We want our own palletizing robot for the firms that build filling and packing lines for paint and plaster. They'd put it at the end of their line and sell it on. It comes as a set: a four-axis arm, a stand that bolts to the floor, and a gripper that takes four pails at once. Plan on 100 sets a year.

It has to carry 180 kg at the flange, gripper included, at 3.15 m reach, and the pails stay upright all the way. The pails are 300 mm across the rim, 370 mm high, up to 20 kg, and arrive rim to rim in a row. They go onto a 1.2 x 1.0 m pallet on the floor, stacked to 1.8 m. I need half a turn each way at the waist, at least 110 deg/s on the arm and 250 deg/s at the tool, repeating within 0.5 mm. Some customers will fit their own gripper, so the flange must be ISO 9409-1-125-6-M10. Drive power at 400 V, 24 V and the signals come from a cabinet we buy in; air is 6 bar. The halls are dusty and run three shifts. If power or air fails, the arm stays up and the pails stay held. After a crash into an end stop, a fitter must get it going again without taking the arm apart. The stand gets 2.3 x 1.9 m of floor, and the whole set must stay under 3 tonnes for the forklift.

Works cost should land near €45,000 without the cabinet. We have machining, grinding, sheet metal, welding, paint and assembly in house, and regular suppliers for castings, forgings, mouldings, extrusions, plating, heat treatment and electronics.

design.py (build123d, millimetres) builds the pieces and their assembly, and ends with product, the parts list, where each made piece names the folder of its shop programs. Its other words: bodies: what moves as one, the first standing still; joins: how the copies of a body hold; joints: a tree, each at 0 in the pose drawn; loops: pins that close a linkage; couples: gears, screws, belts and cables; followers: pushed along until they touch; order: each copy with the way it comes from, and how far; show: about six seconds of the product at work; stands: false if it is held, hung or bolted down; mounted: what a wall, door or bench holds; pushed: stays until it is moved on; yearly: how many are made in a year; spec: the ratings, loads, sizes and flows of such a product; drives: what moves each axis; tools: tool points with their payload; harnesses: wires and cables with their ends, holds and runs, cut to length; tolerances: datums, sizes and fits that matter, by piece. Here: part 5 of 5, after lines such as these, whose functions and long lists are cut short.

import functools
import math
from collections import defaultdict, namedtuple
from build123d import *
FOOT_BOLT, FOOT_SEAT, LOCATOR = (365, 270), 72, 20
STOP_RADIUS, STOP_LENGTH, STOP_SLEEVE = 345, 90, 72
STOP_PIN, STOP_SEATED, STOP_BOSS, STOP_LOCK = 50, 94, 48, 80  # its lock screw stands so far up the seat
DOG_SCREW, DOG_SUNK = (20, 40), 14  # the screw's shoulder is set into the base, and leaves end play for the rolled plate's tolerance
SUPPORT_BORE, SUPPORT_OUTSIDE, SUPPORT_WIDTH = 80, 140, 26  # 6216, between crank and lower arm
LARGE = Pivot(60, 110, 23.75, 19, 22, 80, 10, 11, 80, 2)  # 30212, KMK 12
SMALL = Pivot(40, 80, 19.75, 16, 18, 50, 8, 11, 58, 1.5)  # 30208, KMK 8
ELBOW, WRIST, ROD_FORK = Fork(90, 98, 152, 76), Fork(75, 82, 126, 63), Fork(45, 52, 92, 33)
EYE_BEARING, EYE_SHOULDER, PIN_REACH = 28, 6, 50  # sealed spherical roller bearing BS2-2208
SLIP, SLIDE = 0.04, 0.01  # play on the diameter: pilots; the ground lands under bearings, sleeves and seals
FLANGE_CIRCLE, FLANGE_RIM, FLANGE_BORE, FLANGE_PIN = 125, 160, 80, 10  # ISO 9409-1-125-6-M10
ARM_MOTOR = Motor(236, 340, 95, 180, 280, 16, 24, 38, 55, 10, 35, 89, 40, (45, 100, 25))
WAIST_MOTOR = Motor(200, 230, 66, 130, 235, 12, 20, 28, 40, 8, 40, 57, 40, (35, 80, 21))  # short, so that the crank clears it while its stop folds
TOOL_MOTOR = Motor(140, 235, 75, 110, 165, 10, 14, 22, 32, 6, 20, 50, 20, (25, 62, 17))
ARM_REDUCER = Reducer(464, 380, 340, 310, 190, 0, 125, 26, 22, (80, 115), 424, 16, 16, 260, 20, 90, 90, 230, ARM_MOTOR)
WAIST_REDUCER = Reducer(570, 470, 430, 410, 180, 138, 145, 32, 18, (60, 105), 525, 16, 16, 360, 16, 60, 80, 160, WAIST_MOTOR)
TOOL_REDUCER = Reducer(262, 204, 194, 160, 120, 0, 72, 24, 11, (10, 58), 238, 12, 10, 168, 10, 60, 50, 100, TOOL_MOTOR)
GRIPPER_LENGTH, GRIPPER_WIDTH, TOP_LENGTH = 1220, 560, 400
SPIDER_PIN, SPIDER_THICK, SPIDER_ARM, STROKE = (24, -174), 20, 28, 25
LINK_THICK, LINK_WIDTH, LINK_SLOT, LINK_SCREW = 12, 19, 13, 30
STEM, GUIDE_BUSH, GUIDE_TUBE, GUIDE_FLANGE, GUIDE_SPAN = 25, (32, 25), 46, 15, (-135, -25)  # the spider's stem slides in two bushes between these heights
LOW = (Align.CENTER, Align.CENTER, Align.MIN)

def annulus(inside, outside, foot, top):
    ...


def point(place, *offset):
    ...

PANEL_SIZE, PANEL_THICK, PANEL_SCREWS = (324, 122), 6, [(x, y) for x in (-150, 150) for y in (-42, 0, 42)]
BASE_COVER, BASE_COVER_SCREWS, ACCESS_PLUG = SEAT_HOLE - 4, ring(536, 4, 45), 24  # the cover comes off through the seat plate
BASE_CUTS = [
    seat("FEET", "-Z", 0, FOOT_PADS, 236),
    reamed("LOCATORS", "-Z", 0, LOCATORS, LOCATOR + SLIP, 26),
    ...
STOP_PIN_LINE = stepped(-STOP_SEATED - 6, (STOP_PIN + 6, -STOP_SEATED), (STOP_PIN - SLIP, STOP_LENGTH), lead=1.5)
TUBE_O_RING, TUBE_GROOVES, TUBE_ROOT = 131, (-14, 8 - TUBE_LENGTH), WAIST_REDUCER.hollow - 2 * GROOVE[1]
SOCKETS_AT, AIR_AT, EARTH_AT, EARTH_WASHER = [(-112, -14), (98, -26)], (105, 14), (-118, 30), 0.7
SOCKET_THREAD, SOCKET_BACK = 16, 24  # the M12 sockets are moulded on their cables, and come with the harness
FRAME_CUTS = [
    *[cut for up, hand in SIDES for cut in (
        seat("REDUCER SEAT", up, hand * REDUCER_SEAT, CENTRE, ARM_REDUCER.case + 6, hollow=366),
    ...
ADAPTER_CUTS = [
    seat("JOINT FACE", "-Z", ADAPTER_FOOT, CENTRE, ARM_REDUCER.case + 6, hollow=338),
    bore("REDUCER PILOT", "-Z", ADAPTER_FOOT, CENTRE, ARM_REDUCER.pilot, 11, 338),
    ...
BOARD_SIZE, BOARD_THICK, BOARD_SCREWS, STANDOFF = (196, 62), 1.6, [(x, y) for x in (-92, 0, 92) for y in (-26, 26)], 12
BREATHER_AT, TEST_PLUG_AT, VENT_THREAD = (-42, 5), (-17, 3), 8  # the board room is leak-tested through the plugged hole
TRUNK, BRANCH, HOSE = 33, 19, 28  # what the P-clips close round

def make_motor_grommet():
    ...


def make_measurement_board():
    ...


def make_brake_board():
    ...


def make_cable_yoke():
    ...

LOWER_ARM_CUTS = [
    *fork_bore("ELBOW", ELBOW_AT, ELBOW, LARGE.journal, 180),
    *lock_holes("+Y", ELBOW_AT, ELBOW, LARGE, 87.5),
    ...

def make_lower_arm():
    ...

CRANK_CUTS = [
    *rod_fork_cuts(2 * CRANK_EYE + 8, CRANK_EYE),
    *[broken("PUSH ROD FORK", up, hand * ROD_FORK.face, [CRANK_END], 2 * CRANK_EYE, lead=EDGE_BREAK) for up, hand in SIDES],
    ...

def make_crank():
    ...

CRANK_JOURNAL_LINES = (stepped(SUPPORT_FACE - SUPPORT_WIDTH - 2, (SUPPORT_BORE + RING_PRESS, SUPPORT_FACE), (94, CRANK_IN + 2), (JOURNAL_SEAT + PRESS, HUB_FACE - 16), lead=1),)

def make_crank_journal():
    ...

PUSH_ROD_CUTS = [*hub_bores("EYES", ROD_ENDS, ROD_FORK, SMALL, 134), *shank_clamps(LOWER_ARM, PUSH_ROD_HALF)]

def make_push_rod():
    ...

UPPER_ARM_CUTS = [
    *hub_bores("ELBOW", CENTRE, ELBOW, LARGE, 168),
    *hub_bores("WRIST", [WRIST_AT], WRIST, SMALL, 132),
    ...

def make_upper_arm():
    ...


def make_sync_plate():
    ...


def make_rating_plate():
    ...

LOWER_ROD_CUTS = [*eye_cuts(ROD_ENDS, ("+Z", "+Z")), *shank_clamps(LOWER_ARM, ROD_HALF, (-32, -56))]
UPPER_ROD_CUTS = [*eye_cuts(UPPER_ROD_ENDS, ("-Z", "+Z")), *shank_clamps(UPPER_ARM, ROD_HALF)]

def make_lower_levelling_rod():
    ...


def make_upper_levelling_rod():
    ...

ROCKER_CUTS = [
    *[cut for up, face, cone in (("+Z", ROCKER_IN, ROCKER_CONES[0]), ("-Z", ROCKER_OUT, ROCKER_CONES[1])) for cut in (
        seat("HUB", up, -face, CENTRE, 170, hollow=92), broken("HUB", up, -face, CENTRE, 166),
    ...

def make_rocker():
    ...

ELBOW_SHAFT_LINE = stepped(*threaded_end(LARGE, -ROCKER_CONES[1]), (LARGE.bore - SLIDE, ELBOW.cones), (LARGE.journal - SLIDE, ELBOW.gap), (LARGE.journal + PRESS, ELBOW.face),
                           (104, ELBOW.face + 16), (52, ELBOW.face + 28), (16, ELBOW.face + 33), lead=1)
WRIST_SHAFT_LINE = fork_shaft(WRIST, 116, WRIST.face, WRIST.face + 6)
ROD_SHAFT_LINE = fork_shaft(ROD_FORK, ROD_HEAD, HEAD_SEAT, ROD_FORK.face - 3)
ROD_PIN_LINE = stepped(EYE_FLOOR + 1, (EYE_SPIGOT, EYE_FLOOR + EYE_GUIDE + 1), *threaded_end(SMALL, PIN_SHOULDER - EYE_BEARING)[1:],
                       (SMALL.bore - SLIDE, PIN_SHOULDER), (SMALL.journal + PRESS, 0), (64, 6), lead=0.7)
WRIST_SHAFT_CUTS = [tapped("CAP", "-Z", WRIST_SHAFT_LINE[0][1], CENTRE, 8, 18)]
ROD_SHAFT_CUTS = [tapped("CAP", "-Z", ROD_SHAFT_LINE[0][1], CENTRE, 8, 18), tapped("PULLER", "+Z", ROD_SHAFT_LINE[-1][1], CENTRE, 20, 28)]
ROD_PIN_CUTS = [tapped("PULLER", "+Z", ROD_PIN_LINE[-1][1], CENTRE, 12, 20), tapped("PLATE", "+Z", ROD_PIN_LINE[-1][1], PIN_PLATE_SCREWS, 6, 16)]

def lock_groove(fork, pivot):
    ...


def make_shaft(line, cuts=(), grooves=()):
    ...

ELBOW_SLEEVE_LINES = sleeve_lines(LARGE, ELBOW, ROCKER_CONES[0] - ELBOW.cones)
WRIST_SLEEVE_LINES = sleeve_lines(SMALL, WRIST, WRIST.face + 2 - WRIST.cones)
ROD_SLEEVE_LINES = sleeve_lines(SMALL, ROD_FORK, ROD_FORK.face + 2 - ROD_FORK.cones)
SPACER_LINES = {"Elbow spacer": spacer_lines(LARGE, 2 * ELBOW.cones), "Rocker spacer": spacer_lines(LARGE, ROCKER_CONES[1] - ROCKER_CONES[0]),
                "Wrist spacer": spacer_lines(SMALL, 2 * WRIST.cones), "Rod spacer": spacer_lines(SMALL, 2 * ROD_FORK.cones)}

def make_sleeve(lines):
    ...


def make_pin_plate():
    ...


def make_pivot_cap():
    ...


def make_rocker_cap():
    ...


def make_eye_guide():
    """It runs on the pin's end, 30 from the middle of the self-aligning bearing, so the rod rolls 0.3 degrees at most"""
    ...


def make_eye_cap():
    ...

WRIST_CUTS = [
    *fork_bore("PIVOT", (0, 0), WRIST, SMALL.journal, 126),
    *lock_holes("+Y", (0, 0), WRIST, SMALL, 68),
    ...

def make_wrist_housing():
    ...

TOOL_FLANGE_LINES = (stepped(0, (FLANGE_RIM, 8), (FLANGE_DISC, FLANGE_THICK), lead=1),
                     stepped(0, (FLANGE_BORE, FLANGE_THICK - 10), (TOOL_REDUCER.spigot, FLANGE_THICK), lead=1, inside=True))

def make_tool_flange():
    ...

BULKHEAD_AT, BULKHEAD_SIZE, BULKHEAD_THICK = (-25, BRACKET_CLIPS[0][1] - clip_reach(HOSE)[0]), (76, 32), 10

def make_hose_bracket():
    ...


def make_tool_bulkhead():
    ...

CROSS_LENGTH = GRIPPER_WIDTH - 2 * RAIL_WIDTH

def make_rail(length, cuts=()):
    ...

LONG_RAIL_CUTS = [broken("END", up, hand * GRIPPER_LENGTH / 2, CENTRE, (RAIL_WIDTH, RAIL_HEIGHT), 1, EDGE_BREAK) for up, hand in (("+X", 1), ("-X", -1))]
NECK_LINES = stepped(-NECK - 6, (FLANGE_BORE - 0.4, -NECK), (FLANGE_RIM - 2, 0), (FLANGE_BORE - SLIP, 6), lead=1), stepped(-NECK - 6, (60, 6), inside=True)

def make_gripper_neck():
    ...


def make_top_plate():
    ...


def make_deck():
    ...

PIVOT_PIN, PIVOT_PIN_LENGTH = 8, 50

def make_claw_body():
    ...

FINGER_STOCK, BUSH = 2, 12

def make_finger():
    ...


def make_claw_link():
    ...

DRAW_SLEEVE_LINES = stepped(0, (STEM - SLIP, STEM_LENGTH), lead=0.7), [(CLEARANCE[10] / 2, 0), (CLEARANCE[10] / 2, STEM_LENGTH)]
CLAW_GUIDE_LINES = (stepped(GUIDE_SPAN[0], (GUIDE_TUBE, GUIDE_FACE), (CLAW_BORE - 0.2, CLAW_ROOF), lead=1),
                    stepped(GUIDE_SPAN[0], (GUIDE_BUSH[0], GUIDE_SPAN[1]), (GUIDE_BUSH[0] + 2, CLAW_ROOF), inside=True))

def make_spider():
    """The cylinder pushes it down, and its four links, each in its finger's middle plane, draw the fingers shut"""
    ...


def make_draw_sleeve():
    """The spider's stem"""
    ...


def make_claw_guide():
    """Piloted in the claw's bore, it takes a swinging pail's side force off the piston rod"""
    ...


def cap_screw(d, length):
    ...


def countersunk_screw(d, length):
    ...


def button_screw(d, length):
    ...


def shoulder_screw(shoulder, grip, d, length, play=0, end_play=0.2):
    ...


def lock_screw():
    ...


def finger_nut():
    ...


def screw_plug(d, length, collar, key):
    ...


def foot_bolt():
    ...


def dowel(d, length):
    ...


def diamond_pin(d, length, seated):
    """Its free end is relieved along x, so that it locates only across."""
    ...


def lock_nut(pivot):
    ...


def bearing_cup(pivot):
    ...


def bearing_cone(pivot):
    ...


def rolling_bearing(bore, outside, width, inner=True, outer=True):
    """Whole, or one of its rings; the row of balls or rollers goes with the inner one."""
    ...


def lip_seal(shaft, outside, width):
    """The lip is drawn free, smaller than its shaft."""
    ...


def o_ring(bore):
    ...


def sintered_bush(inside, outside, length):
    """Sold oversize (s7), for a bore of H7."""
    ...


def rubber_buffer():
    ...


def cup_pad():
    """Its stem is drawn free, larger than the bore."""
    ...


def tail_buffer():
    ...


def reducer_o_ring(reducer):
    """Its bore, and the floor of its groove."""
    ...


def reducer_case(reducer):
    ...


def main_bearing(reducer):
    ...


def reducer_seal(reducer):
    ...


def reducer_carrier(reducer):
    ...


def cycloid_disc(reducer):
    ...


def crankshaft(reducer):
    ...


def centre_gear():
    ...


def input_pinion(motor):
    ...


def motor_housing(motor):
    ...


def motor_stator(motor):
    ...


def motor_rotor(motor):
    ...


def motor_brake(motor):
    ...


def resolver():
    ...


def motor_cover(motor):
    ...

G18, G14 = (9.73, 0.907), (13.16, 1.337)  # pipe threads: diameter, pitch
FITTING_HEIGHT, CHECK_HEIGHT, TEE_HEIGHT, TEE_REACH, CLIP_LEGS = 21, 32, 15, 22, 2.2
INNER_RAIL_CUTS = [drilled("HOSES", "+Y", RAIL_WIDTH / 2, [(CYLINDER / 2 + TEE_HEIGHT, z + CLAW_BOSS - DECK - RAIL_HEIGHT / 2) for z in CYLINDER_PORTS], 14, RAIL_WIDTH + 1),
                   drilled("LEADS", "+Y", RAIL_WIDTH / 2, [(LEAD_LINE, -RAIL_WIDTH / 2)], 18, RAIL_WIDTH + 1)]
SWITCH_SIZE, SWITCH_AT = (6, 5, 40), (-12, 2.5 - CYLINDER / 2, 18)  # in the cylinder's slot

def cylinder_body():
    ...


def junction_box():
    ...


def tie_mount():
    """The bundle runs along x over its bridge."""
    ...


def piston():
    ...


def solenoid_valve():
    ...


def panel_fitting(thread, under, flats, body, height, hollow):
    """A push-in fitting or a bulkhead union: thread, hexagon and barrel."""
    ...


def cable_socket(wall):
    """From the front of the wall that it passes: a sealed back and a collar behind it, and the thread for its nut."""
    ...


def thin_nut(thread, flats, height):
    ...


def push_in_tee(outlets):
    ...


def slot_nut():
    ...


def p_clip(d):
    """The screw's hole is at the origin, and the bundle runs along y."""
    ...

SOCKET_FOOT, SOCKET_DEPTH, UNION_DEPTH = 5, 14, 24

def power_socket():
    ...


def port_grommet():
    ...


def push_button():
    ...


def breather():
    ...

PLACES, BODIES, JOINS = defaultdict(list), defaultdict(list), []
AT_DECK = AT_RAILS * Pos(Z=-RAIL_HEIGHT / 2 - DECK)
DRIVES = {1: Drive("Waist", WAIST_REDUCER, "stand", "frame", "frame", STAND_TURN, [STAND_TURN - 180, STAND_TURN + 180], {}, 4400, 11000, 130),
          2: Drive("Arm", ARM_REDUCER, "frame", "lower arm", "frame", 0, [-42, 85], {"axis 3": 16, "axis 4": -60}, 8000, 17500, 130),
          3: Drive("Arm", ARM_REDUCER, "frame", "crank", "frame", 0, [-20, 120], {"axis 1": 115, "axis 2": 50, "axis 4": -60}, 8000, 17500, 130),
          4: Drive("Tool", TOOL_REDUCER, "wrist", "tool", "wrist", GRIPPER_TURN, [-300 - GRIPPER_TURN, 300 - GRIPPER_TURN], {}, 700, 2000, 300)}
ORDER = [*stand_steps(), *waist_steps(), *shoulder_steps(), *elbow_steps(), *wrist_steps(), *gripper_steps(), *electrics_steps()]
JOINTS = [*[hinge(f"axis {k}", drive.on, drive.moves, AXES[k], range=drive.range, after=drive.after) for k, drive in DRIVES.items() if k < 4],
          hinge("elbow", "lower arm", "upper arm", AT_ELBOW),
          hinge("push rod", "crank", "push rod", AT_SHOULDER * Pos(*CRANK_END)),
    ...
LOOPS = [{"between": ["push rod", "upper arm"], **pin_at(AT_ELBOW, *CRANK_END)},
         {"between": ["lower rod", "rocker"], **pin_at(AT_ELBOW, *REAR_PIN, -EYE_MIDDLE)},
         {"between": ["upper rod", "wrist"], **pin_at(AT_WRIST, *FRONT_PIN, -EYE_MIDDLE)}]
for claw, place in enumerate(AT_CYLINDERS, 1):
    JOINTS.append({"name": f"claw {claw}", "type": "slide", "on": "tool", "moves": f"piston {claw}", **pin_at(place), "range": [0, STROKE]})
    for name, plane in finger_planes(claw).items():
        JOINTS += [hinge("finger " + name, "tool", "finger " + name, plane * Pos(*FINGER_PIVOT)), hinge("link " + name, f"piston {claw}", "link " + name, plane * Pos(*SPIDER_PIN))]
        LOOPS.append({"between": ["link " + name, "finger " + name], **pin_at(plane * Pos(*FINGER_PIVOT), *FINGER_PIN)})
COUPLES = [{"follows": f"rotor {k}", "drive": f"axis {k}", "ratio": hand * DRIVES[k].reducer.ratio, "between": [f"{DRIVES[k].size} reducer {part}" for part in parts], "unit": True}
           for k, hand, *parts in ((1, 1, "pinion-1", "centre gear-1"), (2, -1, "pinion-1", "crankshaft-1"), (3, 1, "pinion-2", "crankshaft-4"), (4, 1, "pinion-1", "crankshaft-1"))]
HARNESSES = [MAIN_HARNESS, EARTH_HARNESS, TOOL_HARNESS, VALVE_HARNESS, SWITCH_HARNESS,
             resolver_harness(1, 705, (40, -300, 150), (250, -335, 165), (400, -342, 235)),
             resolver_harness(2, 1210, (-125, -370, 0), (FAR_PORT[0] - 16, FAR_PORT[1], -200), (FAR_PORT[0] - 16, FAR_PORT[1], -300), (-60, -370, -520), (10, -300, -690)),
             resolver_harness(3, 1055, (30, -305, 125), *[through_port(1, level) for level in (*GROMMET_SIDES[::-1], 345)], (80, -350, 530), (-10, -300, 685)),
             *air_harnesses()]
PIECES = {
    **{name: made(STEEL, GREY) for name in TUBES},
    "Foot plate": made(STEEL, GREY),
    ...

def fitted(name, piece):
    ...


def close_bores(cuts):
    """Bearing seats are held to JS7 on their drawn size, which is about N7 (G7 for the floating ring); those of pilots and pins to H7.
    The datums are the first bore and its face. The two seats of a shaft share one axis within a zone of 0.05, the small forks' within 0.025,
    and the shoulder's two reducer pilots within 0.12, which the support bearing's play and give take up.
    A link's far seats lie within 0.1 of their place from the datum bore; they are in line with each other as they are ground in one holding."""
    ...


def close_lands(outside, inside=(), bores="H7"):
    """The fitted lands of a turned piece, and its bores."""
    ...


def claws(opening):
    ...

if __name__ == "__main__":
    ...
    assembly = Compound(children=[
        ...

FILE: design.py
        *fitted("Motor grommet", make_motor_grommet()),  # Motor grommet
        *fitted("Measurement board", make_measurement_board()),  # Measurement board
        *fitted("Brake board", make_brake_board()),  # Brake board
        *fitted("Cable yoke", make_cable_yoke()),  # Cable yoke
        *fitted("Lower arm", make_lower_arm()),  # Lower arm
        *fitted("Crank", make_crank()),  # Crank
        *fitted("Crank journal", make_crank_journal()),  # Crank journal
        *fitted("Push rod", make_push_rod()),  # Push rod
        *fitted("Upper arm", make_upper_arm()),  # Upper arm
        *fitted("Sync plate", make_sync_plate()),  # Sync plate
        *fitted("Rating plate", make_rating_plate()),  # Rating plate
        *fitted("Lower levelling rod", make_lower_levelling_rod()),  # Lower levelling rod
        *fitted("Upper levelling rod", make_upper_levelling_rod()),  # Upper levelling rod
        *fitted("Rocker", make_rocker()),  # Rocker
        *fitted("Elbow shaft", make_shaft(ELBOW_SHAFT_LINE, (), lock_groove(ELBOW, LARGE))),  # Elbow shaft
        *fitted("Wrist shaft", make_shaft(WRIST_SHAFT_LINE, WRIST_SHAFT_CUTS, lock_groove(WRIST, SMALL))),  # Wrist shaft
        *fitted("Rod shaft", make_shaft(ROD_SHAFT_LINE, ROD_SHAFT_CUTS, lock_groove(ROD_FORK, SMALL))),  # Rod shaft
        *fitted("Rod pin", make_shaft(ROD_PIN_LINE, ROD_PIN_CUTS)),  # Rod pin
        *fitted("Elbow sleeve", make_sleeve(ELBOW_SLEEVE_LINES)),  # Elbow sleeve
        *fitted("Wrist sleeve", make_sleeve(WRIST_SLEEVE_LINES)),  # Wrist sleeve
        *fitted("Rod sleeve", make_sleeve(ROD_SLEEVE_LINES)),  # Rod sleeve
        *fitted("Elbow spacer", make_sleeve(SPACER_LINES["Elbow spacer"])),  # Elbow spacer
        *fitted("Rocker spacer", make_sleeve(SPACER_LINES["Rocker spacer"])),  # Rocker spacer
        *fitted("Wrist spacer", make_sleeve(SPACER_LINES["Wrist spacer"])),  # Wrist spacer
        *fitted("Rod spacer", make_sleeve(SPACER_LINES["Rod spacer"])),  # Rod spacer
        *fitted("Eye guide", make_eye_guide()),  # Eye guide
        *fitted("Pivot cap", make_pivot_cap()),  # Pivot cap
        *fitted("Rocker cap", make_rocker_cap()),  # Rocker cap
        *fitted("Eye cap", make_eye_cap()),  # Eye cap
        *fitted("Pin plate", make_pin_plate()),  # Pin plate
        *fitted("Wrist housing", make_wrist_housing()),  # Wrist housing
        *fitted("Tool flange", make_tool_flange()),  # Tool flange
        *fitted("Hose bracket", make_hose_bracket()),  # Hose bracket
        *fitted("Tool bulkhead", make_tool_bulkhead()),  # Tool bulkhead
        *fitted("Gripper neck", make_gripper_neck()),  # Gripper neck
        *fitted("Top plate", make_top_plate()),  # Top plate
        *fitted("Long rail", make_rail(GRIPPER_LENGTH, LONG_RAIL_CUTS)),  # Long rail
        *fitted("End rail", make_rail(CROSS_LENGTH)),  # End rail
        *fitted("Inner rail", make_rail(CROSS_LENGTH, INNER_RAIL_CUTS)),  # Inner rail
        *fitted("Deck", make_deck()),  # Deck
        *fitted("Claw body", make_claw_body()),  # Claw body
        *fitted("Finger", make_finger()),  # Finger
        *fitted("Claw link", make_claw_link()),  # Claw link
        *fitted("Spider", make_spider()),  # Spider
        *fitted("Draw sleeve", make_draw_sleeve()),  # Draw sleeve
        *fitted("Claw guide", make_claw_guide()),  # Claw guide
        *fitted("Waist reducer case", reducer_case(WAIST_REDUCER)),  # Waist reducer case
        *fitted("Waist reducer bearing", main_bearing(WAIST_REDUCER)),  # Waist reducer bearing
        *fitted("Waist reducer seal", reducer_seal(WAIST_REDUCER)),  # Waist reducer seal
        *fitted("Waist reducer carrier", reducer_carrier(WAIST_REDUCER)),  # Waist reducer carrier
        *fitted("Waist reducer disc", cycloid_disc(WAIST_REDUCER)),  # Waist reducer disc
        *fitted("Waist reducer crankshaft", crankshaft(WAIST_REDUCER)),  # Waist reducer crankshaft
        *fitted("Waist reducer centre gear", centre_gear()),  # Waist reducer centre gear
        *fitted("Waist reducer pinion", input_pinion(WAIST_MOTOR)),  # Waist reducer pinion
        *fitted("Waist reducer O-ring", o_ring(reducer_o_ring(WAIST_REDUCER)[0])),  # Waist reducer O-ring
        *fitted("Waist motor housing", motor_housing(WAIST_MOTOR)),  # Waist motor housing
        *fitted("Waist motor stator", motor_stator(WAIST_MOTOR)),  # Waist motor stator
        *fitted("Waist motor rotor", motor_rotor(WAIST_MOTOR)),  # Waist motor rotor
        *fitted("Waist motor bearing", rolling_bearing(*WAIST_MOTOR.bearing)),  # Waist motor bearing
        *fitted("Waist motor brake", motor_brake(WAIST_MOTOR)),  # Waist motor brake
        *fitted("Waist motor resolver", resolver()),  # Waist motor resolver
        *fitted("Waist motor cover", motor_cover(WAIST_MOTOR)),  # Waist motor cover
        *fitted("Waist motor O-ring", o_ring(WAIST_MOTOR.spigot + 6)),  # Waist motor O-ring
        *fitted("Arm reducer case", reducer_case(ARM_REDUCER)),  # Arm reducer case
        *fitted("Arm reducer bearing", main_bearing(ARM_REDUCER)),  # Arm reducer bearing
        *fitted("Arm reducer seal", reducer_seal(ARM_REDUCER)),  # Arm reducer seal
        *fitted("Arm reducer carrier", reducer_carrier(ARM_REDUCER)),  # Arm reducer carrier
        *fitted("Arm reducer disc", cycloid_disc(ARM_REDUCER)),  # Arm reducer disc
        *fitted("Arm reducer crankshaft", crankshaft(ARM_REDUCER)),  # Arm reducer crankshaft
        *fitted("Arm reducer pinion", input_pinion(ARM_MOTOR)),  # Arm reducer pinion
        *fitted("Arm reducer O-ring", o_ring(reducer_o_ring(ARM_REDUCER)[0])),  # Arm reducer O-ring
        *fitted("Arm motor housing", motor_housing(ARM_MOTOR)),  # Arm motor housing
        *fitted("Arm motor stator", motor_stator(ARM_MOTOR)),  # Arm motor stator
        *fitted("Arm motor rotor", motor_rotor(ARM_MOTOR)),  # Arm motor rotor
        *fitted("Arm motor bearing", rolling_bearing(*ARM_MOTOR.bearing)),  # Arm motor bearing
        *fitted("Arm motor brake", motor_brake(ARM_MOTOR)),  # Arm motor brake
        *fitted("Arm motor resolver", resolver()),  # Arm motor resolver
        *fitted("Arm motor cover", motor_cover(ARM_MOTOR)),  # Arm motor cover
        *fitted("Arm motor O-ring", o_ring(ARM_MOTOR.spigot + 6)),  # Arm motor O-ring
        *fitted("Tool reducer case", reducer_case(TOOL_REDUCER)),  # Tool reducer case
        *fitted("Tool reducer bearing", main_bearing(TOOL_REDUCER)),  # Tool reducer bearing
        *fitted("Tool reducer seal", reducer_seal(TOOL_REDUCER)),  # Tool reducer seal
        *fitted("Tool reducer carrier", reducer_carrier(TOOL_REDUCER)),  # Tool reducer carrier
        *fitted("Tool reducer disc", cycloid_disc(TOOL_REDUCER)),  # Tool reducer disc
        *fitted("Tool reducer crankshaft", crankshaft(TOOL_REDUCER)),  # Tool reducer crankshaft
        *fitted("Tool reducer pinion", input_pinion(TOOL_MOTOR)),  # Tool reducer pinion
        *fitted("Tool reducer O-ring", o_ring(reducer_o_ring(TOOL_REDUCER)[0])),  # Tool reducer O-ring
        *fitted("Tool motor housing", motor_housing(TOOL_MOTOR)),  # Tool motor housing
        *fitted("Tool motor stator", motor_stator(TOOL_MOTOR)),  # Tool motor stator
        *fitted("Tool motor rotor", motor_rotor(TOOL_MOTOR)),  # Tool motor rotor
        *fitted("Tool motor bearing", rolling_bearing(*TOOL_MOTOR.bearing)),  # Tool motor bearing
        *fitted("Tool motor brake", motor_brake(TOOL_MOTOR)),  # Tool motor brake
        *fitted("Tool motor resolver", resolver()),  # Tool motor resolver
        *fitted("Tool motor cover", motor_cover(TOOL_MOTOR)),  # Tool motor cover
        *fitted("Tool motor O-ring", o_ring(TOOL_MOTOR.spigot + 6)),  # Tool motor O-ring
        *fitted("Support inner ring", rolling_bearing(SUPPORT_BORE, SUPPORT_OUTSIDE, SUPPORT_WIDTH, outer=False)),  # Support inner ring
        *fitted("Support outer ring", rolling_bearing(SUPPORT_BORE, SUPPORT_OUTSIDE, SUPPORT_WIDTH, inner=False)),  # Support outer ring
        *fitted("Large bearing cup", bearing_cup(LARGE)),  # Large bearing cup
        *fitted("Large bearing cone", bearing_cone(LARGE)),  # Large bearing cone
        *fitted("Small bearing cup", bearing_cup(SMALL)),  # Small bearing cup
        *fitted("Small bearing cone", bearing_cone(SMALL)),  # Small bearing cone
        *fitted("Eye inner ring", rolling_bearing(SMALL.bore, SMALL.outside, EYE_BEARING, outer=False)),  # Eye inner ring
        *fitted("Eye outer ring", rolling_bearing(SMALL.bore, SMALL.outside, EYE_BEARING, inner=False)),  # Eye outer ring
        *fitted("Large seal", lip_seal(LARGE.journal, LARGE.outside, LARGE.seal)),  # Large seal
        *fitted("Small seal", lip_seal(SMALL.journal, SMALL.outside, SMALL.seal)),  # Small seal
        *fitted("Large lock nut", lock_nut(LARGE)),  # Large lock nut
        *fitted("Small lock nut", lock_nut(SMALL)),  # Small lock nut
        *fitted("Stop buffer", annulus(STOP_PIN - 1, STOP_SLEEVE, 0, STOP_LENGTH - 2)),  # Stop buffer
        *fitted("Cup pad", cup_pad()),  # Cup pad
        *fitted("Arm buffer", rubber_buffer()),  # Arm buffer
        *fitted("Tail buffer", tail_buffer()),  # Tail buffer
        *fitted("Lock screw", lock_screw()),  # Lock screw
        *fitted("Access plug", screw_plug(ACCESS_PLUG, 14, 4, 12)),  # Access plug
        *fitted("Drain plug", screw_plug(36, 16, 5, 19)),  # Drain plug
        *fitted("Oil plug", screw_plug(16, 12, 3, 8)),  # Oil plug
        *fitted("Dog screw", shoulder_screw(*DOG_SCREW, 16, 22)),  # Dog screw
        *fitted("Link screw", shoulder_screw(PIVOT_PIN, LINK_SCREW, 6, 11, SLIP, 0)),  # Link screw
        *fitted("Link pin", dowel(PIVOT_PIN, SPIDER_ARM)),  # Link pin
        *fitted("Slot nut", slot_nut()),  # Slot nut
        *fitted("Finger bush", sintered_bush(PIVOT_PIN, BUSH, BUSH)),  # Finger bush

        *fitted("Guide bush", sintered_bush(STEM, *GUIDE_BUSH)),  # Guide bush
        *fitted("Cylinder", cylinder_body()),  # Cylinder
        *fitted("Piston", piston()),  # Piston
        *fitted("Valve", solenoid_valve()),  # Valve
        *fitted("Cylinder switch", Box(*SWITCH_SIZE, align=LOW)),  # Cylinder switch
        *fitted("Junction box", junction_box()),  # Junction box
        *fitted("Tie mount", tie_mount()),  # Tie mount
        *fitted("Air fitting", panel_fitting(G14[0], 7, 16, 14, FITTING_HEIGHT, 8)),  # Air fitting
        *fitted("Non-return valve", panel_fitting(G14[0], 7, 16, 14, CHECK_HEIGHT, 8)),  # Non-return valve
        *fitted("Air elbow", push_in_tee(1)),  # Air elbow
        *fitted("Air tee", push_in_tee(2)),  # Air tee
        *fitted("Air union", panel_fitting(16, UNION_DEPTH, 19, 14, FITTING_HEIGHT, 8)),  # Air union
        *fitted("Power socket", power_socket()),  # Power socket
        *fitted("Serial socket", cable_socket(PANEL_THICK)),  # Serial socket
        *fitted("Signal socket", cable_socket(PANEL_THICK)),  # Signal socket
        *fitted("Tool socket", cable_socket(BULKHEAD_THICK)),  # Tool socket
        *fitted("Socket nut", thin_nut(SOCKET_THREAD, 19, 3)),  # Socket nut
        *fitted("Brake button", push_button()),  # Brake button
        *fitted("Button nut", thin_nut(16, 19, 2.5)),  # Button nut
        *fitted("Port grommet", port_grommet()),  # Port grommet
        *fitted("Tube O-ring", o_ring(TUBE_O_RING)),  # Tube O-ring
        *fitted("Breather", breather()),  # Breather
        *fitted("Test plug", screw_plug(12, VENT_THREAD, 3, 6)),  # Test plug
        *fitted("Breather nut", thin_nut(12, 15, 2.8)),  # Breather nut
        *fitted("Trunk clip", p_clip(TRUNK)),  # Trunk clip
        *fitted("Branch clip", p_clip(BRANCH)),  # Branch clip
        *fitted("Hose clip", p_clip(HOSE)),  # Hose clip
        *fitted("Locator", dowel(LOCATOR, 40)),  # Locator
        *fitted("Diamond locator", diamond_pin(LOCATOR, 40, 17)),  # Diamond locator
        *fitted("Tool pin", diamond_pin(FLANGE_PIN, 22, 12)),  # Tool pin
        *fitted("Earth screw", cap_screw(6, 8)),  # Earth screw
        *fitted("Earth lock washer", annulus(6.4, 11, 0, EARTH_WASHER)),  # Earth lock washer
        *fitted("Finger pin", shoulder_screw(PIVOT_PIN, PIVOT_PIN_LENGTH, 6, 11, SLIP, 0)),  # Finger pin
        *fitted("Finger nut", finger_nut()),  # Finger nut
        *fitted("Foot bolt", foot_bolt()),  # Foot bolt
        *fitted("Foot washer", annulus(25, 44, 0, 4)),  # Foot washer
        *fitted("Standoff", annulus(3, 4.2, 0, STANDOFF)),  # Standoff
        *fitted("Board screw", button_screw(3, 6)),  # Board screw
        *fitted("Cover screw", button_screw(6, 16)),  # Cover screw
        *fitted("Button plate screw", button_screw(4, 16)),  # Button plate screw
        *fitted("Eye cap screw", countersunk_screw(5, 16)),  # Eye cap screw
        *fitted("Pivot cap screw", countersunk_screw(8, 20)),  # Pivot cap screw
        *fitted("Cap screw M4x10", cap_screw(4, 10)),  # Cap screw M4x10
        *fitted("Cap screw M4x16", cap_screw(4, 16)),  # Cap screw M4x16
        *fitted("Cap screw M4x30", cap_screw(4, 30)),  # Cap screw M4x30
        *fitted("Cap screw M6x8", cap_screw(6, 8)),  # Cap screw M6x8
        *fitted("Cap screw M6x12", cap_screw(6, 12)),  # Cap screw M6x12
        *fitted("Cap screw M6x16", cap_screw(6, 16)),  # Cap screw M6x16
        *fitted("Cap screw M8x20", cap_screw(8, 20)),  # Cap screw M8x20
        *fitted("Cap screw M8x25", cap_screw(8, 25)),  # Cap screw M8x25
        *fitted("Cap screw M8x30", cap_screw(8, 30)),  # Cap screw M8x30
        *fitted("Cap screw M8x35", cap_screw(8, 35)),  # Cap screw M8x35
        *fitted("Cap screw M8x45", cap_screw(8, 45)),  # Cap screw M8x45
        *fitted("Cap screw M8x50", cap_screw(8, 50)),  # Cap screw M8x50
        *fitted("Cap screw M10x30", cap_screw(10, 30)),  # Cap screw M10x30
        *fitted("Cap screw M10x70", cap_screw(10, 70)),  # Cap screw M10x70
        *fitted("Cap screw M10x90", cap_screw(10, 90)),  # Cap screw M10x90
        *fitted("Cap screw M10x180", cap_screw(10, 180)),  # Cap screw M10x180
        *fitted("Cap screw M12x40", cap_screw(12, 40)),  # Cap screw M12x40
        *fitted("Cap screw M16x50", cap_screw(16, 50)),  # Cap screw M16x50
        *fitted("Cap screw M16x90", cap_screw(16, 90)),  # Cap screw M16x90
        *fitted("Cap screw M16x150", cap_screw(16, 150)),  # Cap screw M16x150
        *fitted("Cap screw M20x140", cap_screw(20, 140)),  # Cap screw M20x140
    ])

product = {
    "name": "Four-axis palletizing robot with a gripper for four pails",
    "yearly": 100,
    "pieces": {name: piece if "bought" in piece else {"folder": name.lower().replace(" ", "_"), **piece} for name, piece in PIECES.items()},
    "bodies": dict(BODIES),
    "joins": JOINS,
    "joints": JOINTS,
    "loops": LOOPS,
    "couples": COUPLES,
    "followers": [{"joint": "stop dog", "between": ["Stop dog-1", "Stop buffer-1"], "pushed": True}],
    "drives": [*[{"joint": f"axis {k}", "by": [f"{drive.size} motor {part}-{1 + (k == 3)}" for part in ("stator", "rotor")], "rated": drive.rated, "peak": drive.peak, "speed": drive.speed, "brake": True}
                 for k, drive in DRIVES.items()],
               *[{"joint": f"claw {k}", "by": [f"Cylinder-{k}", f"Piston-{k}"], "rated": 1050, "peak": 1170, "speed": 100} for k in (1, 2, 3, 4)]],  # one valve works all four
    "tools": [{"on": "Deck-1", "at": point(AT_DECK, 0, 0, -290), "payload_kg": 105}],  # 180 kg at the flange, less the gripper
    "harnesses": HARNESSES,
    "order": ORDER,
    "show": [{"move": {"axis 1": 20, "axis 2": 30, "axis 3": 58, "axis 4": 20, **claws(STROKE)}, "seconds": 1.4},
             {"move": claws(0), "seconds": 0.4},
             {"move": {"axis 2": 5, "axis 3": 10}, "seconds": 0.9},
             {"move": {"axis 1": 115, "axis 2": -10, "axis 3": -12, "axis 4": -75}, "seconds": 1.2},
             {"move": {"axis 2": 38, "axis 3": 62}, "seconds": 1.0},
             {"move": claws(STROKE), "seconds": 0.4},
             {"move": {"axis 1": 0, "axis 2": 0, "axis 3": 0, "axis 4": 0, **claws(0)}, "seconds": 1.4}],
    "tolerances": {name: close_lands(*lines) for name, *lines in (
        ("Stop pin", STOP_PIN_LINE), ("Crank journal", *CRANK_JOURNAL_LINES), ("Elbow shaft", ELBOW_SHAFT_LINE), ("Wrist shaft", WRIST_SHAFT_LINE), ("Rod shaft", ROD_SHAFT_LINE), ("Rod pin", ROD_PIN_LINE),
        ("Elbow sleeve", *ELBOW_SLEEVE_LINES, "H6"), ("Wrist sleeve", *WRIST_SLEEVE_LINES, "H6"), ("Rod sleeve", *ROD_SLEEVE_LINES, "H6"), ("Tool flange", *TOOL_FLANGE_LINES), ("Gripper neck", NECK_LINES[0]),
        ("Draw sleeve", DRAW_SLEEVE_LINES[0]), ("Claw guide", CLAW_GUIDE_LINES[0], CLAW_GUIDE_LINES[1][:4]))
    } | {name: close_bores(cuts) for name, cuts in (
        ("Base", BASE_CUTS), ("Turning frame", FRAME_CUTS), ("Motor adapter", ADAPTER_CUTS), ("Lower arm", LOWER_ARM_CUTS), ("Crank", CRANK_CUTS), ("Push rod", PUSH_ROD_CUTS),
        ("Upper arm", UPPER_ARM_CUTS), ("Lower levelling rod", LOWER_ROD_CUTS), ("Upper levelling rod", UPPER_ROD_CUTS), ("Rocker", ROCKER_CUTS), ("Wrist housing", WRIST_CUTS))},
    "stands": False,
    "mounted": [f"Foot plate-{k}" for k in (1, 2, 3, 4)],
    "spec": {"grams": (1650 + 75 + 600) * 1000,
             "mates": [["Tool flange-1", f"PCD {FLANGE_CIRCLE}"]]},
}
